We sell training equipment to technical colleges and small labs from a catalogue. We need a three-axis linkage desktop arm for pick-and-place lessons, sold assembled but without controller or gripper.

1. Volume is 300 a year. Works cost should stay below 1,300 euros.
2. It carries 4 kg, gripper included, in slow moves.
3. Reach is 580 mm from the waist axis to the middle of the tool mount.
4. The waist swings at least 160 degrees, so that students can pick on one side and place on the other.
5. Each driven axis reaches 320 degrees per second with a light tool.
6. The tool stays level within 1 degree everywhere.
7. It returns to a taught point within 0.5 mm when it comes from the same side.
8. It runs from our driver box: 24 V, 500 W, three microstepping channels for two-phase steppers at 3 A, and three home inputs. When power is cut, the box shorts the windings; the arm may then sink, but not drop.
9. The box's cable ends in a flanged socket: 24 mm hole, four M3 screws on a 24.5 mm square, 20 mm deep behind the panel.
10. Our grippers bolt up from below into three M6 threads in a row, 14 mm apart. Our benches hold equipment with four M8 bolts from below, on 230 x 78 mm.
11. Mass is at most 14 kg, so that one person can lift it. Width is at most 420 mm with the arm pointing forward, to pass the hatch of our training cell.
12. It works indoors, in dry classroom dust, inside that screened cell. Students must see the linkage move, so no covers over it.
13. A college technician can change any motor with hex keys.

We have our own machining, sheet-metal and printing shops and an assembly bench. Outside firms do casting, moulding, forging, extrusion, plating and anodising, and we buy drives and bearings from trade catalogues.

**Design reasoning**

**What 4 kg asks of three drives**

I start with links of 214 mm (upper arm) and 245 mm (forearm), and a shoulder 114 mm in front of the waist axis. With the upper arm at its forward limit, 81.5 degrees from upright, and the forearm level, the middle tool hole is 114 + 212 + 245 + 49 = 620 mm out. That covers 580 mm without working at the very end of travel.

The first choice is where the elbow's motor sits. On the elbow, a 1.85 kg gearmotor adds 1.85 x 9.81 x 0.214 = 3.9 N m to the shoulder, and its cable has to cross a moving joint. I put it on the shoulder line instead, opposite the shoulder's own drive. It turns a 60 mm crank, and a rod moves a 60 mm tail on the forearm. No cable then runs along the arm, and the students see a parallelogram at work.

With 4 kg, the shoulder holds 39.2 N x 0.212 m = 8.3 N m and the elbow 39.2 x 0.245 = 9.6 N m. The links' own weight brings both to about 11 N m. A 57 mm stepper, 76 mm long, holds 2 N m. Through 20:1 at 90% that is 36 N m standing, and the reducer is rated for 25. A 10:1 reducer would leave only 7 N m above the load. At 40:1, 320 degrees per second would need 2,130 rpm from a 24 V stepper; at 20:1 it needs 1,067.

The cost target settles the rest of the drive. All three axes use the same motor and the same two-stage planetary reducer. A strain-wave reducer would have far less play than the planetary's 15 arcmin, but costs several times as much, and the brief asks only for repeatability from one side. I fit no brakes and no encoders. The hatch agrees: each side takes 48 mm to the outside of the cheek, 58 for the reducer and 76 for the motor, so 364 mm in all. A 112 mm motor would make 436 mm.

**Keeping the tool level**

There are only three driver channels, so the wrist must be passive. Toothed belts would do it, but they need tensioning and they stretch. I use two more rods with 55 mm levers. One rod runs from a fixed post on the turntable to a triangle at the elbow, the other from the triangle to the wrist fork.

The worst place is full lean, where the lever stands only 55 x sin 153.5° = 24.5 mm off the rod's line. An error of 0.1 mm at the post then tilts the tool by 0.23 degrees. So the post is placed by two dowels, and the pins in post and triangle are pressed in.

All these links pass each other between upper arm plates 64 mm apart. The forearm plates lie inside those, 45 mm apart. Between them the crank, triangle and rods are each 6 mm thick, with 0.5 mm between those that are pinned together.

**The folded arm sets the strength**

The drive rod carries torque / (60 mm x sin fold), where the fold is the angle between crank and upper arm. The controller keeps it between 24 and 150 degrees. At 24 degrees, 11 N m gives 450 N and the rated 25 N m gives 1.02 kN. A motor stalled at 36 N m just short of the hard stop, at 23 degrees, gives 1.54 kN.

An 18 mm eye has little room for a bearing, and a small ball bearing would be dented on its point contacts by such a stall. I use PTFE-lined spherical plain bearings, 6 x 14 x 6, rated 9 kN static: a factor of 5.8. Pushed, the 10 x 6 mm rod buckles at pi² x 69,000 x 176 / 214² = 2.6 kN. The rod's two pins are of 42CrMo4, with thick bodies pressed into crank and tail. The levelling rods carry about 100 N, and ordinary 686 ball bearings do there.

Waist, lean and fold have hard stops just beyond the controller's limits: 8 mm steel pins running in blind tracks. The crank's lower stop is the sloped step on the post.

**The waist**

The payload tilts the waist with 39.2 x 0.62 = 24 N m. Hung on the reducer's own bearings, 9 mm apart, that would be 2.7 kN on each. A crossed roller ring of 100 x 116 x 8 mm takes it instead, clamped between aluminium rings, and the reducer only turns. Its shaft is keyed into a steel hub on the base, since the torque there reverses at every move.

**Making 300 a year**

The structure is 6061-T6. Steel for the two 252 x 200 x 8 mm decks alone would add about 4 kg and break the mass limit. Casting or moulding tools for this many flat parts would be spread over only 300 arms a year, so plates, links and cheeks are milled from plate, with the bores that set a link's length cut in one set-up. This asks for flat parts with round internal corners. Rings and hubs are turned. Lid and rear panel are laser cut from 4 mm sheet. Standoffs are hexagon brass, which turns and taps quickly. Aluminium is anodised with its seats masked.

**Wiring, assembly and service**

All motor leads ride on the turntable and end in keyed plugs on two terminal blocks, one along each cheek. The 30 mm lane between them is free for the box's socket. Only the box's cable crosses the waist, in a slack loop. Three inductive sensors find home.

The levelling train is built first, then the forearm is closed round it and the upper arm round that. The left cheek joins the arm before it is lowered onto the turntable. The waist is closed after that, from below, with the upper works held upside down. The hub's set screws are tightened through two holes in the upper ring, which are then plugged. For bolting down, the rubber feet come off and the base lies flat.

**Check against the brief**

- Payload, 4 kg slow: torque met at rest over the whole reach, about 11 N m against 25 rated. The side load on the elbow's reducer is to be confirmed.
- Reach: met, 620 mm.
- Waist swing: met, 180 degrees against 160.
- Speed, 320 degrees per second: to be tested; a stepper has little torque left at 1,067 rpm. Its torque curve at 24 V must first be set against the links' weight and inertia.
- Level within 1 degree: to be tested; I estimate 0.5.
- Repeatability: to be tested. A full step is 0.97 mm at 620 mm, so it depends on microstepping. From the other side, the reducer's play is worth up to 2.7 mm.
- Supply: met; three motors with two phases at 3 A and 24 V are at most 432 W of the box's 500, and three sensors take its three inputs.
- Sinking without power: missed. A shorted motor gives an estimated 0.58 x 20 / 0.9 = 13 N m against 11, which is a thin margin, and it gives that at one low speed only. In a faster move it resists less, and the arm can drop. Balance springs on the upper arm and the crank, which the model doesn't have yet, must take part of that load. Still to be worked out are their force over the whole travel, both with 4 kg and with a bare tool bar, their anchors, and a path clear of the moving links. Before release, a power cut in mid-move with 4 kg must then show that the arm only sinks.
- Socket, gripper and bench: met; a 24 mm hole with four M3 threads on a 24.5 mm square and more than 20 mm free behind it, three M6 threads 14 mm apart and open below, and four M8 threads on 230 x 78 mm.
- Mass: 11.5 kg by estimate, to be weighed. Width: met, 364 mm of 420.
- Dust: to be tested at the drive rod's two plain bearings, which are covered on one side only; the other bearings are sealed or shielded. View: met; the linkage is open. It can pinch fingers, so it relies on the cell's screen.
- Motor change: to be tested. Each motor has four M5 screws, the clamp in the bought reducer and a plug; the waist's has the least room for a key. The clamp's screw and a hole to reach it aren't in the model yet, and have to be settled with the reducer's supplier.
- Cost: not shown; bought parts, outside work and our shop hours at 300 a year have to be added up against 1,300 euros before release. Three equal drives, no brakes or encoders, and flat milled parts serve it.

The weak spot is a stall against a blocked tool with the arm folded. The forearm's right elbow bearing then sees 0.9 x 1.54 = 1.4 kN against about 1.27 kN static, and the mouths of the pin seats in crank and tail pass the plate's yield. All should be checked after such a crash, but that doesn't settle it. At rated torque these are within limits. So before release either the elbow's driver is held to 3 x 25 / 36 = 2.1 A, and the buyer still has to say whether the box allows that, or this bearing and both pin seats must be made stronger. The rod also pulls about 30 mm in front of the elbow reducer's first bearing, and the bearing in the upper arm plate backs the hub only in part, so the reducer's allowed side load has to be confirmed with its supplier.

design.py (build123d, millimetres) builds the pieces and their assembly, and ends with product, the parts list, where each made piece names the folder of its shop programs. Its other words: bodies: what moves as one, the first standing still; joins: how the copies of a body hold; joints: a tree, each at 0 in the pose drawn; stops: copies that meet at the end of a range; loops: pins that close a linkage; couples: gears, screws, belts and cables; cables: drawn only; order: each copy with the way it comes from, and how far; show: about six seconds of the product at work; stands: false if it is held, hung or bolted down; mounted: what a wall, door or bench holds; carries: the load of its use; yearly: how many are made in a year; spec: the ratings, loads, sizes and flows of such a product; drives: what moves each axis; tools: tool points with their payload; unit: two parts of one bought reducer or screw; tolerances: datums, sizes and fits that matter, by piece. Part 1 of 3:

FILE: design.py
"""Three-axis linkage arm: a turntable with three geared steppers, and two parallelograms that keep the tool bar level."""

import math

from build123d import *


def polar(length, angle):
    return Vector(length, 0).rotate(Axis.Z, angle)


# ---- Pose and linkage. Points of the linkage are (x, z); the arm points to -x and its left side is -y.
WAIST_TURN, WAIST_RANGE = 38.5, 90  # turntable against the base, and its travel to each side
LEAN, LEAN_RANGE = -2.5, (-3.5, 81.5)  # upper arm, forward of upright, and its travel
DROOP = 33.5  # forearm, below the horizontal
UPPER_LENGTH, FORE_LENGTH = 214, 245
CRANK_LENGTH, TAIL_ANGLE = 60, 30
LEVER_LENGTH, REAR_LEVER_ANGLE, FRONT_LEVER_ANGLE = 55, 18, 105
CRANK_ANGLE, CRANK_RANGE = DROOP + TAIL_ANGLE, (-10, 95)  # above the horizontal
FOLD_RANGE = (24, 150)  # between the crank and the upper arm: folded, stretched

# ---- Heights
FOOT_H, FOOT_D, FOOT_TIP_D, FOOT_WEB = 8, 20, 17, 3
DECK_T = 8  # base plate and turntable
RING_STEP = 8
BASE_TOP = FOOT_H + DECK_T
TABLE_UNDER = BASE_TOP + 3 * RING_STEP
TABLE_TOP = TABLE_UNDER + DECK_T
SHOULDER_X, SHOULDER_H = -114, 54

SHOULDER = Vector(SHOULDER_X, TABLE_TOP + SHOULDER_H)
ELBOW = SHOULDER + polar(UPPER_LENGTH, 90 + LEAN)
WRIST = ELBOW + polar(FORE_LENGTH, 180 + DROOP)
REAR_LEVER, FRONT_LEVER = polar(LEVER_LENGTH, REAR_LEVER_ANGLE), polar(LEVER_LENGTH, FRONT_LEVER_ANGLE)
CRANK_PIN, TAIL_PIN = SHOULDER + polar(CRANK_LENGTH, CRANK_ANGLE), ELBOW + polar(CRANK_LENGTH, CRANK_ANGLE)
ANCHOR_PIN, REAR_PIN = SHOULDER + REAR_LEVER, ELBOW + REAR_LEVER
FRONT_PIN, WRIST_PIN = ELBOW + FRONT_LEVER, WRIST + FRONT_LEVER

# ---- Threads, holes and fits
PITCH = {3: 0.5, 4: 0.7, 5: 0.8, 6: 1, 8: 1.25}
CORE = {3: 2.5, 4: 3.3, 5: 4.2, 6: 5, 8: 6.8}
CLEAR = {3: 3.4, 4: 4.5, 5: 5.3}
CAP_HEAD = {3: (5.5, 2.5), 4: (7, 3), 5: (8.5, 4)}  # ISO 4762: head, key
BUTTON_HEAD = {4: (7.6, 2.5), 5: (9.5, 3)}  # ISO 7380: head, key
SUNK_HEAD = {3: (6.72, 2), 4: (8.96, 2.5)}  # ISO 10642: head, key
COUNTERBORE_D, COUNTERBORE_H = 8, 4.2  # for M4 cap screws
DRILL_RUNOUT = 2.5  # core hole beyond a blind thread
LEAD = 0.4  # lead-in chamfers
EDGE = 0.5  # chamfer round the plates, links and covers
SLIP, PRESS = 0.02, 0.02  # play of a pilot; grip of a bored seat or reamed dowel hole
FREE = 0.2  # play of a hole that only passes or clocks a pin
EYE_PRESS = 0.01  # grip on a rod's small bearing, which has a lip behind it
SHAFT_PLAY = 0.01  # g6: a ground shaft slides out of its bearings once its set screws are loose
END_PLAY = 0.05  # beside each inner ring of the elbow and the wrist
NIP = 0.2  # a clamp meets its bearing this much before its seat
GAP = 0.5  # between links that pass each other
DOWEL_D, DOWEL_L, DOWEL_DEPTH, DOWEL_SOCKET = 4, 12, 8, 4.5  # its blind holes: a deep one and a shallow one
STOP_D = 8  # dowels that are end stops

# ---- Bearings: bore, outside, width, inner ring's outside. Ball bearings have C3 play; their outer rings are pressed in, their inner rings slide on.
ELBOW_BEARING = (10, 26, 8, 15.1)  # F6000-ZZ
FORE_BEARING = (10, 22, 6, 13.8)  # F6900-2RS
ROD_BEARING = (6, 13, 5, 8.2)  # 686-2RS
IDLER_BEARING = (25, 37, 7, 28.8)  # F6805-2RS
WAIST_BEARING = (100, 116, 8, 107)  # crossed roller ring RA10008UU, greased and sealed on both faces
FORE_FLANGE = (25, 1.5)  # diameter and thickness of the flange that stops a bearing on its plate
ELBOW_FLANGE, IDLER_FLANGE = (28, 2), (40, 1.5)
SEAL_DEPTH, RACE_DEPTH, SHIELD_CRIMP = 0.3, 0.35, 0.9
# The drive rod carries the elbow drive's whole force, on spherical plain bearings GE6-UK (ISO 12240-1, series E) behind blue cover washers
DRIVE_BEARING = (6, 14, 6, 4)  # bore, outside, inner ring's width, outer ring's width
DRIVE_BALL_D, DRIVE_BALL_PLAY, DRIVE_BEARING_EDGE = 10, 0.03, 0.3

# ---- Base plate and turntable
DECK_L, DECK_W, DECK_R, DECK_X = 252, 200, 30, -26.5
FOOT_PITCH = (210, 160)
BENCH_PITCH, BENCH_D = (230, 78), 8  # M8, for bolts up through the bench; the feet are unscrewed for this, so that the plate lies flat
SHAFT_HOLE_D = 16  # round the end of the waist shaft
TABLE_SIDE_HOLES = [(0, -71), (0, 71)]  # M5
TABLE_SPARE_HOLES = [(52, 84), (61, 62)]  # M4

# ---- Waist rings
LOWER_RING_D, RING_D, RING_GAP = 150, 146, 1
RING_BORE, RING_SEAT = 111, 2
RING_BOLT_R, RING_DOWEL_L = 66, 20
RING_BOLTS, RING_DOWELS = [polar(RING_BOLT_R, 30 + 60 * k) for k in range(6)], [polar(RING_BOLT_R, 180 * k) for k in range(2)]
SPIGOT_SHOULDER_D, SPIGOT_BORE, SPIGOT_PILOT_H, SHAFT_WAY_D = 105, 76, 3, 34
ACCESS_ANGLES, ACCESS_D = (50, 170), 4.5  # holes through the upper ring's flange, for a 3 mm key to the waist hub's set screws
ACCESS_SLOT_W, ACCESS_SLOT_END = 12, 36  # they run out in slots, inside the spigot
ACCESS_PLUG_D, ACCESS_PLUG_L, ACCESS_PLUG_HEAD = 4.8, 6, (6.5, 1.2)  # rubber, squeezed into those holes
CLAMP_T, CLAMP_R = 5, 44
CLAMP_BOLTS = [polar(CLAMP_R, 30 + 60 * k) for k in range(6)]
BEARING_Z = BASE_TOP + RING_STEP - RING_SEAT

# ---- Waist stop: a pin of the turntable runs in a half-round track in the base. The sensor is over the track to one side of mid-travel and over metal to the other
WAIST_STOP_ANGLE, WAIST_STOP_L, WAIST_SENSOR_ANGLE, TRACK_W, TRACK_H = 106, 35, 8, 12, 4
WAIST_STOP_AT, WAIST_SENSOR_AT = polar(CLAMP_R, WAIST_STOP_ANGLE), polar(CLAMP_R, WAIST_SENSOR_ANGLE)
WAIST_STOP = WAIST_RANGE + math.degrees((TRACK_W - STOP_D) / 2 / CLAMP_R)

# ---- Arm stops, likewise: a pin of the left upper plate runs in the left cheek, and one of the crank hub in the right upper plate.
# Each track follows the controller's range, and its round ends lie a little beyond, where the linkage is still clear of the standoffs
ARM_TRACK_W, ARM_STOP_L, STOP_BOSS_R = 9, 12, 8
SHOULDER_STOP_R, SHOULDER_STOP_ANGLE, SHOULDER_TRACK_H = 43, -48, 4.5  # the angle counts from the plate's x
ELBOW_STOP_R, ELBOW_STOP_ANGLE, ELBOW_TRACK_H, ELBOW_STOP_DEPTH, EAR_FILLET = 28, -20, 4, 8, 7  # the angle counts from the crank
SHOULDER_STOP_AT, ELBOW_STOP_AT = polar(SHOULDER_STOP_R, SHOULDER_STOP_ANGLE), polar(ELBOW_STOP_R, 90 - ELBOW_STOP_ANGLE)
SHOULDER_TRACK, ELBOW_TRACK = [SHOULDER_STOP_ANGLE + lean for lean in LEAN_RANGE], [ELBOW_STOP_ANGLE + 90 - fold for fold in reversed(FOLD_RANGE)]
LEAN_STOPS, FOLD_STOPS = [[limit + side * math.degrees((ARM_TRACK_W - STOP_D) / 2 / r) for limit, side in zip(limits, (-1, 1))]
                          for limits, r in ((LEAN_RANGE, SHOULDER_STOP_R), (FOLD_RANGE, ELBOW_STOP_R))]

# ---- Cheeks, lid and rear panel; heights count from the turntable
CHEEK_T, CHEEK_IN = 8, 40
CHEEK_OUT = CHEEK_IN + CHEEK_T
CHEEK_MID = CHEEK_IN + CHEEK_T / 2
CHEEK_FRONT, CHEEK_REAR, CHEEK_LOW, CHEEK_HIGH, CHEEK_R = -145.5, 80.5, 86, 101, 8
NOTCH_FRONT, NOTCH_REAR, NOTCH_FLOOR, NOTCH_R = -44.5, -32, 71, 3.5
CABLE_NOTCH_W, CABLE_NOTCH_H = 16, 7.5
CHEEK_BOLTS_X, CHEEK_DOWELS_X = (-135, -92, -25, 20, 68), (-70, 52)
LEFT_CHEEK_HOLES = [(3.5, 7), (34.5, 7)]  # M4
RIGHT_CHEEK_HOLES = [(45, 21), (45, 40)]  # M4
RIGHT_CHEEK_PORT, RIGHT_CHEEK_PORT_D = (72, 56), 6
COVER_T = 4
BOX_REAR = CHEEK_REAR + COVER_T
LID_FRONT, LID_CUT_X, LID_CUT_W, LID_CUT_R = -28, 30.5, 58, 1
LID_BOLTS_X = (-16.5, 74.5)
VENT_X, VENT_PITCH, VENT_COUNT, VENT_L, VENT_W = 42.5, 10, 4, 54, 5.5
PANEL_BOLTS_H = (18, 87)
PORT_H, PORT_D, PORT_PITCH = 35, 24, 24.5

# ---- Stepper motor, NEMA 23
MOTOR_W, MOTOR_L, MOTOR_FLANGE, MOTOR_BELL, MOTOR_RELIEF = 56.4, 76, 5, 13, 18.5
NEMA_PITCH, MOTOR_PILOT_D, MOTOR_PILOT_H = 47.14, 38.1, 1.6
MOTOR_SHAFT_D, MOTOR_SHAFT_L, MOTOR_FLAT, MOTOR_EYE_D = 8, 21, 3.5, 10
FLANGE_CORNER, SEAM = 2.5, 0.3  # cut off the flanges of motor and reducer; groove between the motor's stack and its bells
TIE_PITCH, TIE_MOUTH_D = (50.6, 31), 4
SOCKET_W, SOCKET_H, SOCKET_L, SOCKET_R, SOCKET_BOARD_T, SOCKET_BOARD_AT = 19.5, 5.5, 11, 0.8, 1.6, 3
PLUG_W, PLUG_T, PLUG_L, PLUG_OUT, PLUG_AT, WIRE_PITCH = 17.3, 5.7, 7.5, 2, 7, 2.5  # JST XHP-6
PLUG_POLES, PLUG_CAVITY_W, PLUG_WALL = 6, 1.9, 1.5
PLUG_GRIP = 0.06  # plugs are this much wider than their sockets
ROTOR_D, AIR_GAP, WINDING_D, MOTOR_BEARING = 32, 0.3, 47, (8, 22, 7)
NEMA_HOLES = [Vector(i * NEMA_PITCH / 2, j * NEMA_PITCH / 2) for i in (-1, 1) for j in (-1, 1)]

# ---- Planetary reducer, 57 mm frame: module 0.6, ring 72 teeth, suns 24 and 18, so 4:1 and 5:1
REDUCER_W, REDUCER_L, REDUCER_D, OUT_FLANGE, IN_FLANGE = 57, 58, 56, 6, 5
PILOT_D, PILOT_H, SHAFT_D, SHAFT_L = 40, 3, 14, 35
KEY_W, KEY_L, KEY_END, KEY_FLOOR, KEYWAY_TO = 5, 25, 3, 4, 9.3  # DIN 6885 A
MODULE, RING_TEETH, INPUT_SUN_TEETH, OUTPUT_SUN_TEETH = 0.6, 72, 24, 18
REDUCER_BEARING, REDUCER_BEARINGS_Z = (17, 30, 7), (-5, -14)
CARRIER_D, OUTPUT_STAGE_Z, INPUT_STAGE_Z = 40, (-16, -22, -32), (-33, -37, -46)  # carrier plate, planets, their end
OUTPUT_RATIO = 1 + RING_TEETH / OUTPUT_SUN_TEETH
RATIO = OUTPUT_RATIO * (1 + RING_TEETH / INPUT_SUN_TEETH)

# ---- Hubs of the shoulder and the crank
HUB_D, HUB_L, HUB_BOLT_R, HUB_BORE = 46, 16, 19, SHAFT_D + SLIP
HUB_BOLTS = [polar(HUB_BOLT_R, 45 + 90 * k) for k in range(4)]
CRANK_DOWELS = [polar(HUB_BOLT_R, 90 + 180 * k) for k in range(2)]
JOURNAL_D, JOURNAL_L = IDLER_BEARING[0], IDLER_BEARING[2]
SHAFT_SPACER_D, SHAFT_SPACER_RIM_D, SHAFT_SPACER_NOSE = 24, 28, 1  # the rim is a shoulder for the idler bearing's inner ring

# ---- Waist hub: origin on the base, x along its key
WAIST_HUB_D, WAIST_HUB_T, WAIST_NECK_D, WAIST_HUB_L, WAIST_BOLT_R = 58, 10, 32, 27.5, 24
WAIST_HUB_BOLTS, WAIST_HUB_DOWEL, DOWEL_FLOAT = [polar(WAIST_BOLT_R, 30 + 60 * k) for k in range(6)], polar(WAIST_BOLT_R, 180), 2
WAIST_KEY = 90  # against the base
WAIST_SET_D, WAIST_SET_L, WAIST_SET_AT, WAIST_SET_ANGLES = 6, 6, 20.5, (0, 120)

# ---- Upper arm plate: origin on the shoulder, y toward the elbow. Outlines are chains of (centre, radius); hollow bends are negative.
UPPER_T, UPPER_IN = 6, 32
UPPER_OUT = UPPER_IN + UPPER_T
UPPER_HEEL = 10  # lower edge
LEFT_KEEL = [(polar(39, SHOULDER_STOP_ANGLE - 24), -8), (SHOULDER_STOP_AT, STOP_BOSS_R)]  # behind the cheek, round the stop pin
RIGHT_KEEL = [(polar(ELBOW_STOP_R, ELBOW_TRACK[0]), ARM_TRACK_W), ((0, 0), 36.5)]  # behind the cheek, round the stop's track
UPPER_OUTLINE = [((60, UPPER_HEEL - 10), -10), ((75.5, UPPER_HEEL + 6), 6), ((75.5, 168), 6), ((73.5, 180), -6), ((67.5, 206), 0),
                 ((0, UPPER_LENGTH), 26), ((6, 212), 32), ((-15, 162), -22), ((-1, 68.5), -8), ((0, 0), 30)]
UPPER_WINDOWS, WINDOW_W, WINDOW_H, WINDOW_R = [(39, 70), (39, 134.5)], 30, 41, 5
UPPER_STANDOFFS = [(11.5, 160.5), (12, 107.5), (8, 57.5), (76, 160.5), (76, 95), (76, 30)]
UPPER_SPARE_HOLES = [(72, 128), (72, 61)]  # M4

# ---- Forearm plate: origin on the elbow, -x toward the wrist
FORE_T, FORE_IN = 5, 22.5
FORE_OUT = FORE_IN + FORE_T
TAIL = polar(CRANK_LENGTH, TAIL_ANGLE)
FORE_OUTLINE = [((6.5, 68), 0), ((-10.5, 74), -6), ((-20, 75), 3), ((-182, 8), 70), ((-FORE_LENGTH, 0), 25), ((-93, -87), -100), ((-52, -22), -35), ((7, 0), 26)]
TAIL_OUTLINE = [((42, 2), -8), (TAIL, 11)]
FORE_SLOTS, FORE_SLOT_W = [((-96.5, 46), (-43.5, 46)), ((-200, 37), (-148, 45.5))], 26
FORE_STANDOFFS = [(-32.5, 73), (-119, 73), (-211, 65), (-52, 18), (-119, 18), (-186, -1)]
FORE_SPARE_HOLES = [(-75.5, 68), (-162, 68)]  # M4
STANDOFF_AF, STANDOFF_THREAD = 6, 9
STANDOFF_SEAT_D, STANDOFF_SEAT_H = 6.5, 1.5  # the long standoffs are piloted in both plates, which lines up the shoulder bores
STANDOFF_PILOT_D, STANDOFF_PILOT_L = STANDOFF_SEAT_D - 2 * SLIP, STANDOFF_SEAT_H + GAP
LONG_STANDOFF_L = 2 * (UPPER_IN + STANDOFF_SEAT_H)

# ---- Crank, triangle, rods and pins
LINK_T, EYE_R, ROD_W, ROD_NECK_R, ROD_LIP_D = 6, 9, 10, 8, 11
ROD_LIP = LINK_T - ROD_BEARING[2]
ROD_SEAT, DRIVE_SEAT = ROD_BEARING[1:3], (DRIVE_BEARING[1], (LINK_T + DRIVE_BEARING[3]) / 2)  # diameter, depth
PIN_WASHER_D, PIN_WASHER_T = 13, 0.5
TRIANGLE_HUB_R, TRIANGLE_BAR, TRIANGLE_FILLET = 14, 9.5, 4.5
TRIANGLE_BOLTS = [polar(8.6, 60 + 120 * k) for k in range(3)]
PIN_D, PIN_END, PIN_COLLAR_D, PIN_COLLAR = ROD_BEARING[0], 1.2, 8, ROD_LIP + GAP
GROOVE_D, GROOVE_W, CLIP_T, CLIP_LUG = 5.7, 0.9, 0.7, 2.7  # DIN 471, 6 mm; the groove is 0.8 H13
CRANK_BORE = 14.3
CRANK_SEAT_D, CRANK_SEAT_H = 12, 5
TAIL_SEAT_D, TAIL_HEAD_D, TAIL_HEAD_T = 15, 17, 1.5

# ---- Wrist fork with tool bar: origin on the wrist axis
FORK_W, FORK_SLOT, FORK_SLOT_FLOOR, FORK_EYE_R, FORK_BOSS_R = 27, 16, 20, 10, 16
BAR_TIP, BAR_TOP = -72, -1
BAR_HOLES_X = [-35 - 14 * k for k in range(3)]  # M6
FORK_SET_ANGLE = -30
PIN_RING_D, PIN_RING_L = 12, 5

# ---- Elbow and wrist shafts
AXLE_D, SPACER_D, SPACER_BORE = FORE_BEARING[0], 13.5, 10.1
AXLE_R = (AXLE_D - SHAFT_PLAY) / 2
FLANGE_COLLAR_D, FLANGE_COLLAR_L, COLLAR_D = 24, 10, 18
COLLAR_SET_AT, FLANGE_SET_AT, COLLAR_SET_ANGLE = 8, 5, 240

# ---- The stack across the arm: y of each link's left face. The flanges of the elbow's and the wrist's bearings lie on the plates' inner faces.
FRONT_ROD_Y = FORK_SLOT / 2 - GAP - LINK_T
TRIANGLE_Y = FRONT_ROD_Y - GAP - LINK_T
LEVEL_ROD_Y = TRIANGLE_Y - GAP - LINK_T
DRIVE_ROD_Y = FORE_IN - GAP - LINK_T
CRANK_Y = DRIVE_ROD_Y - GAP - LINK_T
FORE_BEARING_IN = FORE_IN - FORE_FLANGE[1]
ELBOW_BEARING_IN = UPPER_IN - ELBOW_FLANGE[1]
JOURNAL_END, SHAFT_STEP = UPPER_IN + JOURNAL_L, PILOT_H + 1

# ---- Anchor post: origin on the turntable, under its pin, x forward. The crank's flank lands flat on its step
POST_W, POST_T, POST_BOLT_PITCH, POST_DOWEL_PITCH, POST_BOSS_R = 38, 20, 20, 12, 8
POST_H, STEP_SLOPE = ANCHOR_PIN.Y - TABLE_TOP, 2  # the step rises to the rear, and stops the crank before the triangle's eye meets the forearm's standoff
POST_STEP = SHOULDER_H - HUB_D / 2 / math.cos(math.radians(STEP_SLOPE)) + (REAR_LEVER.X - POST_W / 2) * math.tan(math.radians(STEP_SLOPE))  # at its front edge
POST_BOLTS = [(ANCHOR_PIN.X + k * POST_BOLT_PITCH / 2, TRIANGLE_Y + POST_T / 2) for k in (-1, 1)]
POST_FOOT_DOWELS = [(0, 0, (POST_T + k * POST_DOWEL_PITCH) / 2) for k in (-1, 1)]  # they place the anchor pin, which sets the tool bar's level
POST_DOWELS = [(ANCHOR_PIN.X, TRIANGLE_Y + z) for _, _, z in POST_FOOT_DOWELS]
CRANK_STOP = STEP_SLOPE - math.degrees(math.asin((HUB_D / 2 - EYE_R) / CRANK_LENGTH))

# ---- Home sensors. Each link passes across the face of its sensor, and keeps it covered as far as its stop
SENSOR_D, SENSOR_PITCH, SENSOR_L, WAIST_SENSOR_L, SENSOR_GAP = 8, 1, 30, 40, 1
SENSOR_NUT_AF, SENSOR_NUT_T = 13, 4
SHOULDER_SENSOR_AT = (-22, 63)  # in the post; the left plate's heel trips it when the upper arm is about upright
ELBOW_SENSOR_AT = (6, 41)  # in the post; the crank trips it when it is about level

# ---- Motor leads
LEAD_D, SLEEVE_END = 6.5, (SHOULDER_X + 3, 22, 5)  # inside the cheeks the sleeves end, and the wires show
TIE_W, TIE_T, TIE_HEAD = 2.5, 1, 4.5
CLIP_AT, CLIP_REACH, CLIP_W, CLIP_TAB = (-50, 34), 10, 8, 3

# ---- Terminal blocks: one along each cheek, so that the socket of the rear port has a free lane of 30 mm between them
BLOCK_X, BLOCK_Y, BLOCK_L, BLOCK_W, BLOCK_H, BLOCK_EAR, BLOCK_BOLT_PITCH = 55, 27, 24, 37, 14, 4, 43
POLE_PITCH, BLOCK_PLUG_T, BLOCK_PLUG_H, BLOCK_PLUG_IN, BLOCK_ROW = 3.81, 8, 16, 7, 6
LEFT_SOCKETS, RIGHT_SOCKETS = [(2, 4), (-2, 4)], [(-2.5, 4), (2, 5)]  # middle in poles, poles: shoulder and waist; elbow and sensors

UP = (Align.CENTER, Align.CENTER, Align.MIN)
DOWN = (Align.CENTER, Align.CENTER, Align.MAX)


# ======== Sketches and features that several pieces share


def contour(chain):
    """The face inside a counter-clockwise chain of (centre, radius) bends, joined by their tangents."""
    chain = [(Vector(centre), radius) for centre, radius in chain]
    straights = []
    for (a, ra), (b, rb) in zip(chain, chain[1:] + chain[:1]):
        heading = math.atan2((b - a).Y, (b - a).X) + math.asin((ra - rb) / (b - a).length)
        way = Vector(math.cos(heading), math.sin(heading))
        out = Vector(way.Y, -way.X)
        straights.append((a + out * ra, b + out * rb, way))
    edges = []
    for (_, radius), (_, arrives, way), (leaves, ends, _) in zip(chain, straights[-1:] + straights, straights):
        if radius:
            edges.append(Edge.make_tangent_arc(arrives, way, leaves))
        edges.append(Edge.make_line(leaves, ends))
    return Face(Wire(edges))


def profile(*points):
    """A half section of (radius, z) points, to be revolved about z."""
    return Face(Wire.make_polygon([(r, 0, z) for r, z in points]))


def ring_profile(bore, outside, low, high, lead=0.0):
    """The half section of a plain ring, with its corners broken by lead."""
    r, s = bore / 2, outside / 2
    if not lead:
        return profile((r, low), (s, low), (s, high), (r, high))
    return profile((r + lead, low), (s - lead, low), (s, low + lead), (s, high - lead), (s - lead, high), (r + lead, high), (r, high - lead), (r, low + lead))


def seat(d, depth):
    """A bore down from z = 0, with its lead-in."""
    return Solid.revolve(profile((0, 0), (0, -depth), (d / 2, -depth), (d / 2, -LEAD), (d / 2 + LEAD, 0)), 360, Axis.Z)


def blind_thread(d, depth):
    """A tapped hole down from z = 0, with the core hole beyond it."""
    core, end = CORE[d] / 2, -depth - DRILL_RUNOUT
    return Solid.revolve(profile((0, 0), (0, end), (core, end), (core, -depth), (d / 2, -depth), (d / 2, 0)), 360, Axis.Z)


def mouth(at, outward):
    """The place of a hole that enters a face at this point."""
    return Plane(origin=at, z_dir=outward).location


def on(points, z):
    return [(*tuple(p)[:2], z) for p in points]


def grid(pitch, x=0.0):
    return [(x + i * pitch[0] / 2, j * pitch[1] / 2) for i in (-1, 1) for j in (-1, 1)]


def hexagon(across_flats, z=0.0):
    return Face(Wire.make_polygon([polar(across_flats / math.sqrt(3), 60 * k) + Vector(0, 0, z) for k in range(6)]))


def keyway(z):
    return Face(Wire.make_polygon([(0, -KEY_W / 2, z), (KEYWAY_TO, -KEY_W / 2, z), (KEYWAY_TO, KEY_W / 2, z), (0, KEY_W / 2, z)]))


def track(radius, angles, width):
    """The way of a stop pin about the origin, between two angles."""
    with BuildSketch() as way:
        SlotArc(Edge.make_circle(radius, start_angle=angles[0], end_angle=angles[1]), width)
    return way.face()


def flange_square(width):
    """A square with its corners cut off."""
    a, b = width / 2, width / 2 - FLANGE_CORNER
    return Face(Wire.make_polygon([corner.rotate(Axis.Z, 90 * k) for k in range(4) for corner in (Vector(a, b), Vector(b, a))]))


FOOT_HOLES, BENCH_HOLES = grid(FOOT_PITCH, DECK_X), grid(BENCH_PITCH, DECK_X)
CHEEK_BOLTS = [(x, side * CHEEK_MID) for side in (-1, 1) for x in CHEEK_BOLTS_X]
CHEEK_DOWELS = [(x, side * CHEEK_MID) for side in (-1, 1) for x in CHEEK_DOWELS_X]
BLOCK_BOLTS = grid((BLOCK_BOLT_PITCH, 2 * BLOCK_Y), BLOCK_X)
CLIP_BOLTS = [(CLIP_AT[0], side * (CLIP_AT[1] - CLIP_REACH)) for side in (-1, 1)]
LID_BOLTS = [(x, side * CHEEK_MID) for side in (-1, 1) for x in LID_BOLTS_X]
PANEL_BOLTS = [(side * CHEEK_MID, h) for side in (-1, 1) for h in PANEL_BOLTS_H]
PORT_BOLTS = [(x, PORT_H + y) for x, y in grid((PORT_PITCH, PORT_PITCH))]
CHEEK_AXIS = Vector(SHOULDER_X, SHOULDER_H)
BASE_HUB_BOLTS, BASE_HUB_DOWEL = [p.rotate(Axis.Z, WAIST_KEY) for p in WAIST_HUB_BOLTS], WAIST_HUB_DOWEL.rotate(Axis.Z, WAIST_KEY)
EDGE_THREAD, COVER_THREAD = 10, 7


# ======== Base and waist


def waist_track():
    return track(CLAMP_R, (WAIST_STOP_ANGLE - WAIST_RANGE, WAIST_STOP_ANGLE + WAIST_RANGE), TRACK_W)


def hub_dowel_slot():
    """Radial, so that it clocks the waist hub and leaves the shaft to centre it."""
    with BuildSketch() as slot:
        with Locations(BASE_HUB_DOWEL):
            SlotCenterToCenter(DOWEL_FLOAT, DOWEL_D + SLIP, rotation=WAIST_KEY)
    return slot.face()


def make_base_plate():
    with BuildPart() as plate:
        with BuildSketch():
            with Locations((DECK_X, 0)):
                RectangleRounded(DECK_L, DECK_W, DECK_R)
        extrude(amount=DECK_T)
        chamfer(plate.edges().filter_by(Plane.XY), EDGE)
        with Locations(*on(BENCH_HOLES, DECK_T)):
            Hole(BENCH_D / 2)
        with Locations(*on(FOOT_HOLES, DECK_T)):
            Hole(4 / 2)
        # Inside and under the rings
        with Locations((0, 0, DECK_T)):
            Hole(SHAFT_HOLE_D / 2)
        for pocket, depth in ((waist_track(), TRACK_H), (hub_dowel_slot(), DOWEL_SOCKET)):
            extrude(Pos(0, 0, DECK_T) * pocket, depth, dir=(0, 0, -1), mode=Mode.SUBTRACT)
        with Locations(*on(RING_DOWELS, DECK_T)):
            add(seat(DOWEL_D + SLIP, DECK_T), mode=Mode.SUBTRACT)
        with Locations(*[mouth(p, (0, 0, -1)) for p in BASE_HUB_BOLTS + RING_BOLTS]):
            CounterBoreHole(CLEAR[4] / 2, COUNTERBORE_D / 2, COUNTERBORE_H)
    return plate.part


def make_lower_ring():
    """Carries the waist bearing's outer ring. Its dowels place it on the base and clock the cap ring."""
    r, s, b, floor = RING_BORE / 2, LOWER_RING_D / 2, (WAIST_BEARING[1] + SLIP) / 2, RING_STEP - RING_SEAT
    with BuildPart() as ring:
        revolve(profile((r, 0), (s - LEAD, 0), (s, LEAD), (s, RING_STEP - LEAD), (s - LEAD, RING_STEP), (b + LEAD, RING_STEP), (b, RING_STEP - LEAD), (b, floor), (r, floor)))
        with Locations(*on(RING_BOLTS, RING_STEP)):
            Hole(CLEAR[4] / 2)
        with Locations(*on(RING_DOWELS, RING_STEP)):
            Hole((DOWEL_D - PRESS) / 2)
    return ring.part


def make_cap_ring():
    """Clamps the outer ring under its lip."""
    r, s, b, lip = RING_BORE / 2, RING_D / 2, (WAIST_BEARING[1] + SLIP) / 2, WAIST_BEARING[2] - RING_SEAT
    with BuildPart() as ring:
        revolve(profile((b + LEAD, NIP), (s - LEAD, NIP), (s, NIP + LEAD), (s, RING_STEP - LEAD), (s - LEAD, RING_STEP), (r, RING_STEP), (r, lip), (b, lip), (b, NIP + LEAD)))
        with Locations(*on(RING_BOLTS, RING_STEP)):
            Hole(4 / 2)
        with Locations(*on(RING_DOWELS, RING_STEP)):
            Hole((DOWEL_D + FREE) / 2)
    return ring.part


UPPER_RING_H = TABLE_UNDER - BEARING_Z
UPPER_RING_WEB = UPPER_RING_H - RING_STEP + RING_GAP
ACCESS_MOUTHS = [mouth(polar(RING_D / 2, angle) + Vector(0, 0, BASE_TOP + WAIST_SET_AT - BEARING_Z), polar(1, angle)) for angle in ACCESS_ANGLES]


def make_upper_ring():
    """Turns with the turntable. Its spigot takes the bearing's inner ring, its pilot the bore of the turntable; the stop pin clocks it.
    The flange is whole underneath, so that it roofs the bearing all round."""
    spigot, width, s, pilot = (WAIST_BEARING[0] - SLIP) / 2, WAIST_BEARING[2], RING_D / 2, (PILOT_D - SLIP) / 2
    web, top, tip = UPPER_RING_WEB, UPPER_RING_H, UPPER_RING_H + SPIGOT_PILOT_H
    with BuildPart() as ring:
        revolve(profile((SPIGOT_BORE / 2, NIP), (spigot - LEAD, NIP), (spigot, NIP + LEAD), (spigot, width), (SPIGOT_SHOULDER_D / 2, width), (SPIGOT_SHOULDER_D / 2, web),
                        (s - LEAD, web), (s, web + LEAD), (s, top - LEAD), (s - LEAD, top), (pilot, top), (pilot, tip - LEAD), (pilot - LEAD, tip),
                        (SHAFT_WAY_D / 2, tip), (SHAFT_WAY_D / 2, web), (SPIGOT_BORE / 2, web)))
        with Locations(*on(CLAMP_BOLTS, top)):
            Hole(CLEAR[4] / 2)
        with Locations(*on([WAIST_SENSOR_AT], top)):
            Hole((SENSOR_D + GAP) / 2)
        with Locations(*on([WAIST_STOP_AT], top)):
            add(seat(STOP_D + SLIP, top), mode=Mode.SUBTRACT)
        with BuildSketch(Plane.XY.offset(web)):
            for angle in ACCESS_ANGLES:
                end = polar(ACCESS_SLOT_END - ACCESS_SLOT_W / 2, angle)
                SlotCenterPoint(end / 2, end, ACCESS_SLOT_W)
        extrude(amount=tip - web, mode=Mode.SUBTRACT)
        with Locations(*ACCESS_MOUTHS):
            Hole(ACCESS_D / 2, (RING_D - SHAFT_WAY_D) / 2)
    return ring.part


def make_clamp_ring():
    """Holds the waist bearing's inner ring on the spigot"""
    with BuildPart() as ring:
        revolve(ring_profile(SPIGOT_BORE, SPIGOT_SHOULDER_D, 0, CLAMP_T, LEAD))
        with Locations(*[mouth(p, (0, 0, -1)) for p in CLAMP_BOLTS]):
            CounterSinkHole(CLEAR[4] / 2, SUNK_HEAD[4][0] / 2, counter_sink_angle=90)
        for d, point in ((STOP_D + FREE, WAIST_STOP_AT), (SENSOR_D + GAP, WAIST_SENSOR_AT)):
            with Locations(*on([point], CLAMP_T)):
                Hole(d / 2)
    return ring.part


def keyed_hub(d, body, neck_d, length):
    """A body and a neck, bored and keyed for a reducer's 14 mm shaft."""
    r, s, neck = HUB_BORE / 2, d / 2, neck_d / 2
    with BuildPart() as hub:
        revolve(profile((r + LEAD, 0), (s - LEAD, 0), (s, LEAD), (s, body - LEAD), (s - LEAD, body), (neck, body),
                        (neck, length - LEAD), (neck - LEAD, length), (r + LEAD, length), (r, length - LEAD), (r, LEAD)))
        extrude(keyway(0), length, mode=Mode.SUBTRACT)
    return hub.part


def make_waist_hub():
    """Of steel, since the waist's torque reverses at every move. It takes the whole key; one set screw bears on the key and one on the shaft"""
    with BuildPart() as hub:
        add(keyed_hub(WAIST_HUB_D, WAIST_HUB_T, WAIST_NECK_D, WAIST_HUB_L))
        with Locations(*on(WAIST_HUB_BOLTS, WAIST_HUB_T)):
            Hole(4 / 2)
        with Locations(*on([WAIST_HUB_DOWEL], WAIST_HUB_T)):
            Hole((DOWEL_D - PRESS) / 2)
        with Locations(*[mouth(polar(WAIST_NECK_D / 2, a) + Vector(0, 0, WAIST_SET_AT), polar(1, a)) for a in WAIST_SET_ANGLES]):
            Hole(WAIST_SET_D / 2, (WAIST_NECK_D - SHAFT_D / 2) / 2)
    return hub.part


def arm_hub(body):
    with BuildPart() as hub:
        add(body)
        with Locations(*on(HUB_BOLTS, HUB_L)):
            Hole(4 / 2)
        with Locations(mouth((HUB_D / 2, 0, HUB_L / 2), (1, 0, 0))):
            Hole(5 / 2, (HUB_D - SHAFT_D) / 2)
    return hub.part


def make_hub():
    """Drives the left upper arm plate, which its journal centres."""
    return arm_hub(keyed_hub(HUB_D, HUB_L, JOURNAL_D - SLIP, HUB_L + JOURNAL_L))


def turned_crank_hub(d):
    return keyed_hub(d, HUB_L, JOURNAL_D - SLIP, HUB_L + JOURNAL_L + GAP)


def eared_hub():
    """The ear lies behind the crank"""
    with BuildPart() as hub:
        with BuildSketch() as outline:
            Circle(HUB_D / 2)
            SlotCenterPoint(ELBOW_STOP_AT / 2, ELBOW_STOP_AT, 2 * STOP_BOSS_R)
            fillet(outline.edges().filter_by(GeomType.LINE).vertices().sort_by_distance((0, 0, 0))[:2], EAR_FILLET)
            Circle(JOURNAL_D / 2 - 1, mode=Mode.SUBTRACT)
        extrude(amount=HUB_L)
        chamfer(hub.edges().filter_by(Plane.XY), EDGE)
        add(turned_crank_hub(JOURNAL_D + 4))
    return hub.part


def make_crank_hub():
    """Drives the crank through two dowels, and carries the elbow's stop pin in its ear. The idler bearing floats on its journal."""
    with BuildPart() as hub:
        add(arm_hub(eared_hub()))
        with Locations(*on([ELBOW_STOP_AT], HUB_L)):
            add(seat(STOP_D - PRESS, ELBOW_STOP_DEPTH), mode=Mode.SUBTRACT)
        with Locations(*[mouth(p, (0, 0, -1)) for p in CRANK_DOWELS]):
            add(seat(DOWEL_D - PRESS, DOWEL_DEPTH), mode=Mode.SUBTRACT)
    return hub.part


def make_shaft_spacer():
    """Lies on the step of a reducer's shaft. The hub stops on it, which places the arm between the cheeks.
    The rim of the right one keeps the idler bearing in its plate. It fits either way round"""
    length, r, s = CHEEK_OUT - SHAFT_STEP - JOURNAL_END, HUB_BORE / 2, SHAFT_SPACER_D / 2
    with BuildPart() as ring:
        revolve(profile((r + LEAD, 0), (s, 0), (s, length), (r + LEAD, length), (r, length - LEAD), (r, LEAD)))
        revolve(ring_profile(SHAFT_SPACER_D, SHAFT_SPACER_RIM_D, SHAFT_SPACER_NOSE, length - SHAFT_SPACER_NOSE))
        extrude(keyway(0), length, mode=Mode.SUBTRACT)
    return ring.part


# ======== Turntable and box


def make_turntable():
    with BuildPart() as plate:
        with BuildSketch():
            with Locations((DECK_X, 0)):
                RectangleRounded(DECK_L, DECK_W, DECK_R)
        extrude(amount=DECK_T)
        chamfer(plate.edges().filter_by(Plane.XY), EDGE)
        with Locations(*on(TABLE_SIDE_HOLES, DECK_T)):
            Hole(5 / 2)
        with Locations(*on(TABLE_SPARE_HOLES, DECK_T)):
            Hole(4 / 2)
        # Inside the box and under the cheeks
        with Locations((0, 0, DECK_T), mouth((0, 0, 0), (0, 0, -1))):
            add(seat(PILOT_D, DECK_T), mode=Mode.SUBTRACT)
        for d, holes in ((5, NEMA_HOLES), (4, CLAMP_BOLTS), (3, BLOCK_BOLTS + CLIP_BOLTS), (SENSOR_D, [WAIST_SENSOR_AT]), (DOWEL_D - PRESS, CHEEK_DOWELS + POST_DOWELS), (STOP_D - PRESS, [WAIST_STOP_AT])):
            with Locations(*on(holes, DECK_T)):
                Hole(d / 2)
        with Locations(*[mouth(p, (0, 0, -1)) for p in CHEEK_BOLTS + POST_BOLTS]):
            CounterBoreHole(CLEAR[4] / 2, COUNTERBORE_D / 2, COUNTERBORE_H)
    return plate.part


def cheek():
    """Carries one shoulder drive and is one side of the box. The notch on top clears a standoff's screw, the one below passes the motor lead."""
    r, a, b = NOTCH_R, SHOULDER_X - CABLE_NOTCH_W / 2, SHOULDER_X + CABLE_NOTCH_W / 2
    outline = [((CHEEK_FRONT, 0), 0), ((a, 0), 0), ((a + r, CABLE_NOTCH_H - r), -r), ((b - r, CABLE_NOTCH_H - r), -r), ((b, 0), 0),
               ((CHEEK_REAR, 0), 0), ((CHEEK_REAR, CHEEK_HIGH), 0), ((NOTCH_REAR + r, CHEEK_HIGH - r), r),
               ((NOTCH_REAR - r, NOTCH_FLOOR + r), -r), ((NOTCH_FRONT + r, NOTCH_FLOOR + r), -r),
               ((NOTCH_FRONT - CHEEK_R, CHEEK_LOW - CHEEK_R), CHEEK_R), ((CHEEK_FRONT + CHEEK_R, CHEEK_LOW - CHEEK_R), CHEEK_R)]
    mid = CHEEK_T / 2
    with BuildPart() as plate:
        extrude(contour(outline), CHEEK_T)
        chamfer(plate.edges().filter_by(Plane.XY), EDGE)
        # Face of the 57 mm reducer: pilot 40, four M5 on 47.14
        with Locations(*on([CHEEK_AXIS], CHEEK_T), mouth(CHEEK_AXIS, (0, 0, -1))):
            add(seat(PILOT_D, CHEEK_T), mode=Mode.SUBTRACT)
        with Locations(*on([CHEEK_AXIS + p for p in NEMA_HOLES], CHEEK_T)):
            Hole(5 / 2)
        with Locations(*[mouth((x, CHEEK_HIGH, mid), (0, 1, 0)) for x in LID_BOLTS_X], *[mouth((CHEEK_REAR, h, mid), (1, 0, 0)) for h in PANEL_BOLTS_H]):
            add(blind_thread(3, COVER_THREAD), mode=Mode.SUBTRACT)
        # Screws and dowels in the lower edge
        with Locations(*[mouth((x, 0, mid), (0, -1, 0)) for x in CHEEK_BOLTS_X]):
            add(blind_thread(4, EDGE_THREAD), mode=Mode.SUBTRACT)
        with Locations(*[mouth((x, 0, mid), (0, -1, 0)) for x in CHEEK_DOWELS_X]):
            add(seat(DOWEL_D + SLIP, DOWEL_DEPTH), mode=Mode.SUBTRACT)
    return plate.part


def shoulder_track():
    return Pos(CHEEK_AXIS) * track(SHOULDER_STOP_R, SHOULDER_TRACK, ARM_TRACK_W)

def make_left_cheek():
    with BuildPart() as plate:
        add(cheek())
        with Locations(*on(LEFT_CHEEK_HOLES, CHEEK_T)):
            Hole(4 / 2)
        extrude(shoulder_track(), SHOULDER_TRACK_H, dir=(0, 0, 1), mode=Mode.SUBTRACT)
    return plate.part


def make_right_cheek():
    with BuildPart() as plate:
        add(cheek())
        with Locations(*on(RIGHT_CHEEK_HOLES, CHEEK_T)):
            Hole(4 / 2)
        with Locations(*on([RIGHT_CHEEK_PORT], CHEEK_T)):
            Hole(RIGHT_CHEEK_PORT_D / 2)
    return plate.part


def make_lid():
    """Slides in round the waist motor."""
    w, cut, r = CHEEK_OUT, LID_CUT_W / 2, LID_CUT_R
    outline = [((LID_FRONT, -w), 0), ((BOX_REAR, -w), 0), ((BOX_REAR, w), 0), ((LID_FRONT, w), 0), ((LID_FRONT + r, cut + r), r),
               ((LID_CUT_X - r, cut - r), -r), ((LID_CUT_X - r, r - cut), -r), ((LID_FRONT + r, -cut - r), r)]
    with BuildPart() as lid:
        extrude(contour(outline), COVER_T)
        chamfer(lid.edges().group_by(Axis.Z)[-1], EDGE)
        with BuildSketch():
            with Locations(*[(VENT_X + k * VENT_PITCH, 0) for k in range(VENT_COUNT)]):
                SlotOverall(VENT_L, VENT_W, rotation=90)
        extrude(amount=COVER_T, mode=Mode.SUBTRACT)
        with Locations(*on(LID_BOLTS, COVER_T)):
            Hole(CLEAR[3] / 2)
    return lid.part


def make_rear_panel():
    """The port is left open: the flanged socket that screws into it, and takes the cable's pull, comes with the control box."""
    with BuildPart() as panel:
        Box(2 * CHEEK_OUT, CHEEK_HIGH, COVER_T, align=(Align.CENTER, Align.MIN, Align.MIN))
        with Locations((0, PORT_H, COVER_T)):
            Hole(PORT_D / 2)
        chamfer(panel.edges().group_by(Axis.Z)[-1], EDGE)
        with Locations(*on(PORT_BOLTS, COVER_T)):
            Hole(3 / 2)
        with Locations(*on(PANEL_BOLTS, COVER_T)):
            Hole(CLEAR[3] / 2)
    return panel.part


def make_anchor_post():
    """Holds the lower end of the levelling rod and two home sensors; stepped back where the crank passes"""
    half = POST_W / 2
    with BuildPart() as post:
        extrude(contour([((-half, 0), 0), ((half, 0), 0), ((half, POST_STEP), 0), ((0, POST_H), EYE_R), (SHOULDER_SENSOR_AT, POST_BOSS_R)]), POST_T)
        chamfer(post.edges().group_by(Axis.Z)[0], EDGE)
        with Locations(Location((half, POST_STEP, LINK_T), -STEP_SLOPE)):
            Box(4 * POST_W, POST_H, POST_T, align=(Align.CENTER, Align.MIN, Align.MIN), mode=Mode.SUBTRACT)
        with Locations((0, POST_H, LINK_T)):
            add(seat(PIN_D, LINK_T), mode=Mode.SUBTRACT)
        with Locations(*on([SHOULDER_SENSOR_AT, ELBOW_SENSOR_AT], LINK_T)):
            Hole(SENSOR_D / 2)
        with Locations(*[mouth((k * POST_BOLT_PITCH / 2, 0, POST_T / 2), (0, -1, 0)) for k in (-1, 1)]):
            add(blind_thread(4, EDGE_THREAD), mode=Mode.SUBTRACT)
        with Locations(*[mouth(p, (0, -1, 0)) for p in POST_FOOT_DOWELS]):
            add(seat(DOWEL_D + SLIP, DOWEL_DEPTH), mode=Mode.SUBTRACT)
    return post.part


# ======== Upper arm and forearm


def upper_plate(keel, inner_z, inward):
    """Its inner face lies at this z and looks this way."""
    with BuildPart() as plate:
        extrude(contour(UPPER_OUTLINE + keel), UPPER_T)
        with BuildSketch():
            with Locations(*UPPER_WINDOWS):
                RectangleRounded(WINDOW_W, WINDOW_H, WINDOW_R)
        extrude(amount=UPPER_T, mode=Mode.SUBTRACT)
        chamfer(plate.edges().filter_by(Plane.XY), EDGE)
        with Locations((0, UPPER_LENGTH, UPPER_T), mouth((0, UPPER_LENGTH, 0), (0, 0, -1))):
            add(seat(ELBOW_BEARING[1] - PRESS, UPPER_T), mode=Mode.SUBTRACT)
        with Locations(*[mouth(p, inward) for p in on(UPPER_STANDOFFS, inner_z)]):
            CounterBoreHole(CLEAR[4] / 2, STANDOFF_SEAT_D / 2, STANDOFF_SEAT_H)
        with Locations(*on(UPPER_SPARE_HOLES, UPPER_T)):
            Hole(4 / 2)
    return plate.part


def make_left_upper_plate():
    """Screwed to the shoulder drive's hub."""
    with BuildPart() as plate:
        add(upper_plate(LEFT_KEEL, 0, (0, 0, -1)))
        # Behind the cheek
        with Locations(mouth((0, 0, 0), (0, 0, -1))):
            add(seat(JOURNAL_D, UPPER_T), mode=Mode.SUBTRACT)
        with Locations(*on([SHOULDER_STOP_AT], UPPER_T)):
            add(seat(STOP_D - PRESS, UPPER_T), mode=Mode.SUBTRACT)
        with Locations(*on(HUB_BOLTS, UPPER_T)):
            CounterSinkHole(CLEAR[4] / 2, SUNK_HEAD[4][0] / 2, counter_sink_angle=90)
    return plate.part


def elbow_track():
    return track(ELBOW_STOP_R, ELBOW_TRACK, ARM_TRACK_W)


def make_right_upper_plate():
    """Rides on a bearing round the elbow drive's hub."""
    with BuildPart() as plate:
        add(upper_plate(RIGHT_KEEL, UPPER_T, (0, 0, 1)))
        # Behind the cheek and the crank
        with Locations((0, 0, UPPER_T), mouth((0, 0, 0), (0, 0, -1))):
            add(seat(IDLER_BEARING[1] - PRESS, UPPER_T), mode=Mode.SUBTRACT)
        extrude(Pos(0, 0, UPPER_T) * elbow_track(), ELBOW_TRACK_H, dir=(0, 0, -1), mode=Mode.SUBTRACT)
    return plate.part


def forearm_plate(outline):
    with BuildPart() as plate:
        extrude(contour(outline), FORE_T)
        with BuildSketch():
            for a, b in FORE_SLOTS:
                SlotCenterPoint((Vector(a) + Vector(b)) / 2, b, FORE_SLOT_W)
        extrude(amount=FORE_T, mode=Mode.SUBTRACT)
        chamfer(plate.edges().filter_by(Plane.XY), EDGE)
        for x in (0, -FORE_LENGTH):
            with Locations((x, 0, FORE_T), mouth((x, 0, 0), (0, 0, -1))):
                add(seat(FORE_BEARING[1] - PRESS, FORE_T), mode=Mode.SUBTRACT)
        with Locations(*on(FORE_STANDOFFS, FORE_T)):
            Hole(CLEAR[4] / 2)
        with Locations(*on(FORE_SPARE_HOLES, FORE_T)):
            Hole(4 / 2)
    return plate.part


def make_left_forearm_plate():
    return forearm_plate(FORE_OUTLINE)


def make_right_forearm_plate():
    """Has the tail that the drive rod moves."""
    with BuildPart() as plate:
        add(forearm_plate(FORE_OUTLINE + TAIL_OUTLINE))
        with Locations(mouth(TAIL, (0, 0, -1))):
            add(seat(TAIL_SEAT_D, FORE_T), mode=Mode.SUBTRACT)
    return plate.part


def standoff(length):
    with BuildPart() as bar:
        extrude(hexagon(STANDOFF_AF), length)
        with Locations((0, 0, length), mouth((0, 0, 0), (0, 0, -1))):
            add(blind_thread(4, STANDOFF_THREAD), mode=Mode.SUBTRACT)
    return bar.part


def make_long_standoff():
    """The corners are turned off both ends, to make pilots."""
    with BuildPart() as bar:
        add(standoff(LONG_STANDOFF_L))
        for z in (0, LONG_STANDOFF_L - STANDOFF_PILOT_L):
            revolve(ring_profile(STANDOFF_PILOT_D, 2 * STANDOFF_AF, z, z + STANDOFF_PILOT_L), mode=Mode.SUBTRACT)
    return bar.part


def make_short_standoff():
    return standoff(2 * FORE_IN)


# ======== Linkage and wrist


def make_crank():
    """Two dowels centre it on its hub and take the torque. Its bore and keyway are only clearance: the key ends in the hub. The keyway lies along x, the arm along -y."""
    pin = (0, -CRANK_LENGTH)
    with BuildPart() as crank:
        extrude(contour([((0, 0), HUB_D / 2), (pin, EYE_R)]), LINK_T)
        chamfer(crank.edges().filter_by(Plane.XY), EDGE)
        with Locations(mouth((0, 0, 0), (0, 0, -1))):
            add(seat(CRANK_BORE, LINK_T), mode=Mode.SUBTRACT)
        extrude(keyway(0), LINK_T, mode=Mode.SUBTRACT)
        with Locations(*on(HUB_BOLTS, LINK_T)):
            Hole(CLEAR[4] / 2)
        with Locations(*on([pin], LINK_T)):
            Hole((PIN_D + FREE) / 2)
        # Toward the hub and the rod
        with Locations(*[mouth(p, (0, 0, -1)) for p in CRANK_DOWELS]):
            add(seat(DOWEL_D + SLIP, DOWEL_SOCKET), mode=Mode.SUBTRACT)
        with Locations(mouth(pin, (0, 0, -1))):
            add(seat(CRANK_SEAT_D, CRANK_SEAT_H), mode=Mode.SUBTRACT)
    return crank.part


def make_triangle():
    """Turns with the elbow shaft, and passes the level from the rear rod to the front one."""
    corners = [Vector(0, 0), REAR_LEVER, FRONT_LEVER]
    with BuildPart() as triangle:
        with BuildSketch() as frame:
            for a, b in zip(corners, corners[1:] + corners[:1]):
                SlotCenterPoint((a + b) / 2, b, TRIANGLE_BAR)
            Circle(TRIANGLE_HUB_R)
            with Locations(REAR_LEVER, FRONT_LEVER):
                Circle(EYE_R)
            fillet([v for v in frame.face().outer_wire().vertices() if len({e.geom_type for e in frame.edges() if v in e.vertices()}) > 1], TRIANGLE_FILLET)
            fillet(frame.face().inner_wires()[0].vertices(), TRIANGLE_FILLET)
        extrude(amount=LINK_T)
        chamfer(triangle.edges().filter_by(Plane.XY), EDGE)
        with Locations((0, 0, LINK_T)):
            add(seat(AXLE_D, LINK_T), mode=Mode.SUBTRACT)
        with Locations(*on([REAR_LEVER, FRONT_LEVER], LINK_T)):
            add(seat(PIN_D, LINK_T), mode=Mode.SUBTRACT)
        with Locations(*on(TRIANGLE_BOLTS, LINK_T)):
            CounterSinkHole(CLEAR[3] / 2, SUNK_HEAD[3][0] / 2, counter_sink_angle=90)
    return triangle.part


def rod(length, seat_d, seat_depth):
    """Each eye holds a bearing against a lip."""
    neck_y = ROD_W / 2 + ROD_NECK_R
    neck_x = math.sqrt((EYE_R + ROD_NECK_R) ** 2 - neck_y**2) + 0.01
    outline = [((0, 0), EYE_R), ((neck_x, -neck_y), -ROD_NECK_R), ((length - neck_x, -neck_y), -ROD_NECK_R),
               ((length, 0), EYE_R), ((length - neck_x, neck_y), -ROD_NECK_R), ((neck_x, neck_y), -ROD_NECK_R)]
    with BuildPart() as link:
        extrude(contour(outline), LINK_T)
        chamfer(link.edges().filter_by(Plane.XY), EDGE)
        with Locations((0, 0, LINK_T), (length, 0, LINK_T)):
            Hole(ROD_LIP_D / 2)
            add(seat(seat_d - EYE_PRESS, seat_depth), mode=Mode.SUBTRACT)
    return link.part


def make_upright_rod():
    return rod(UPPER_LENGTH, *ROD_SEAT)


def make_drive_rod():
    """Its bearings lie in its middle plane. Their seats open to the right"""
    return rod(UPPER_LENGTH, *DRIVE_SEAT)


def make_front_rod():
    return rod(FORE_LENGTH, *ROD_SEAT)


FORK_FRONT = FRONT_LEVER.X - FORK_EYE_R


def make_wrist_fork():
    """Lever and tool bar in one piece; z runs across the arm."""
    half = FORK_W / 2
    outline = [((BAR_TIP, -FORK_BOSS_R), 0), ((0, 0), FORK_BOSS_R), (FRONT_LEVER, FORK_EYE_R), ((FORK_FRONT, BAR_TOP), 0), ((BAR_TIP, BAR_TOP), 0)]
    with BuildPart() as fork:
        extrude(contour(outline), half, both=True)
        with Locations((0, FORK_SLOT_FLOOR)):
            Box(2 * LEVER_LENGTH, LEVER_LENGTH, FORK_SLOT, align=(Align.CENTER, Align.MIN, Align.CENTER), mode=Mode.SUBTRACT)
        with Locations((0, 0, half)):
            add(seat(AXLE_D, FORK_W), mode=Mode.SUBTRACT)
        with Locations(*on([FRONT_LEVER], half)):
            add(seat(PIN_D, FORK_W), mode=Mode.SUBTRACT)
        with Locations(*[mouth((x, -FORK_BOSS_R, 0), (0, -1, 0)) for x in BAR_HOLES_X]):
            Hole(6 / 2, FORK_BOSS_R + BAR_TOP)
        with Locations(mouth(polar(FORK_BOSS_R, FORK_SET_ANGLE), polar(1, FORK_SET_ANGLE))):
            Hole(4 / 2, FORK_BOSS_R - AXLE_D / 4)
    return fork.part


def axle(length):
    r = AXLE_R
    with BuildPart() as shaft:
        revolve(profile((0, 0), (r - LEAD, 0), (r, LEAD), (r, length - LEAD), (r - LEAD, length), (0, length)))
    return shaft.part


def make_elbow_shaft():
    return axle(2 * UPPER_OUT)


def make_wrist_shaft():
    return axle(2 * FORE_OUT)


FLANGE_COLLAR_SPAN = FORE_BEARING_IN - TRIANGLE_Y - LINK_T - END_PLAY
COLLAR_SPAN = FORE_BEARING_IN + TRIANGLE_Y - END_PLAY
COLLAR_BODY = COLLAR_SPAN - 2 * GAP


def collar(d, body, span, set_at, set_d):
    """Locks to the elbow shaft; its nose bears on a bearing's inner ring only."""
    r, s, nose = SPACER_BORE / 2, d / 2, SPACER_D / 2
    with BuildPart() as sleeve:
        revolve(profile((r + LEAD, 0), (s - LEAD, 0), (s, LEAD), (s, body - LEAD), (s - LEAD, body), (nose, body), (nose, span), (r + LEAD, span), (r, span - LEAD), (r, LEAD)))
        with Locations(mouth((s, 0, set_at), (1, 0, 0))):
            Hole(set_d / 2, s - r / 2)
    return sleeve.part


def make_flange_collar():
    """The triangle is screwed to its face."""
    with BuildPart() as sleeve:
        add(collar(FLANGE_COLLAR_D, FLANGE_COLLAR_L, FLANGE_COLLAR_SPAN, FLANGE_SET_AT, 4))
        with Locations(*[mouth(p, (0, 0, -1)) for p in TRIANGLE_BOLTS]):
            Hole(3 / 2, FLANGE_COLLAR_L)
    return sleeve.part


def make_elbow_collar():
    return collar(COLLAR_D, COLLAR_BODY, COLLAR_SPAN, COLLAR_SET_AT, 4)


def spacer(bore, d, length):
    with BuildPart() as ring:
        revolve(ring_profile(bore, d, 0, length))
    return ring.part


PIN_SPACER_BORE = PIN_D + 0.1
FORE_BEARING_OUT = FORE_BEARING_IN + FORE_BEARING[2]


def make_elbow_spacer():
    return spacer(SPACER_BORE, SPACER_D, ELBOW_BEARING_IN - FORE_BEARING_OUT - END_PLAY)


def make_wrist_spacer():
    return spacer(SPACER_BORE, SPACER_D, FORE_BEARING_IN - FORK_W / 2 - END_PLAY)


def make_pin_shim():
    return spacer(PIN_SPACER_BORE, PIN_COLLAR_D, GAP)


def make_pin_washer():
    """Under the circlips of the drive rod. The tail's lies on the eye's lip, and keeps the rod from rolling against crank and tail."""
    return spacer(PIN_SPACER_BORE, PIN_WASHER_D, PIN_WASHER_T)


def make_pin_spacer():
    return spacer(PIN_SPACER_BORE, PIN_COLLAR_D, FRONT_ROD_Y + ROD_LIP + FORK_SLOT / 2)


def make_pin_ring():
    return spacer(PIN_SPACER_BORE, PIN_RING_D, PIN_RING_L)


PIN_R, PIN_COLLAR_R = (PIN_D - SLIP) / 2, PIN_COLLAR_D / 2
LEVEL_PIN_SPAN = LINK_T + PIN_COLLAR + ROD_BEARING[2]
DRIVE_PIN_SPAN = LINK_T + GAP + DRIVE_BEARING[2] + PIN_WASHER_T
TAIL_PIN_SPAN = FORE_T + GAP + DRIVE_BEARING[2] + PIN_WASHER_T
WRIST_PIN_SPAN = FORK_W + PIN_RING_L


def clip_end(z, way, radius=PIN_R):
    """The (radius, z) points of a pin's end, from its circlip groove at this z out to the tip."""
    steps = [(radius, 0), (GROOVE_D / 2, 0), (GROOVE_D / 2, GROOVE_W), (radius, GROOVE_W), (radius, GROOVE_W + PIN_END - LEAD), (radius - LEAD, GROOVE_W + PIN_END), (0, GROOVE_W + PIN_END)]
    return [(r, z + way * along) for r, along in steps]


def pin(span, *middle, foot=PIN_R):
    """Has a circlip groove below z = 0 and one beyond its span, and these (radius, z) steps between them."""
    with BuildPart() as stud:
        revolve(profile(*reversed(clip_end(0, -1, foot)), *middle, *clip_end(span, 1)))
    return stud.part


def make_level_pin():
    """Pressed into the triangle or the post up to its collar, so that the rod's pull can't rock it."""
    s = (PIN_D + PRESS) / 2
    return pin(LEVEL_PIN_SPAN, (s, LINK_T), (PIN_COLLAR_R, LINK_T), (PIN_COLLAR_R, LINK_T + PIN_COLLAR), (PIN_R, LINK_T + PIN_COLLAR), foot=s)


def make_drive_pin():
    """Its thick body is pressed to the floor of the crank's seat."""
    s, floor = (CRANK_SEAT_D + PRESS) / 2, LINK_T - CRANK_SEAT_H
    return pin(DRIVE_PIN_SPAN, (PIN_R, floor), (s - LEAD, floor), (s, floor + LEAD), (s, LINK_T), (PIN_COLLAR_R, LINK_T), (PIN_COLLAR_R, LINK_T + GAP), (PIN_R, LINK_T + GAP))


def make_tail_pin():
    """Pressed through the forearm's tail up to its head; carries what the drive pin does."""
    s, head = (TAIL_SEAT_D + PRESS) / 2, TAIL_HEAD_D / 2
    with BuildPart() as stud:
        revolve(profile((0, -TAIL_HEAD_T), (head - LEAD, -TAIL_HEAD_T), (head, LEAD - TAIL_HEAD_T), (head, 0), (s, 0), (s, FORE_T - LEAD), (s - LEAD, FORE_T),
                        (PIN_COLLAR_R, FORE_T), (PIN_COLLAR_R, FORE_T + GAP), (PIN_R, FORE_T + GAP), *clip_end(TAIL_PIN_SPAN, 1)))
    return stud.part


def make_wrist_pin():
    return pin(WRIST_PIN_SPAN)
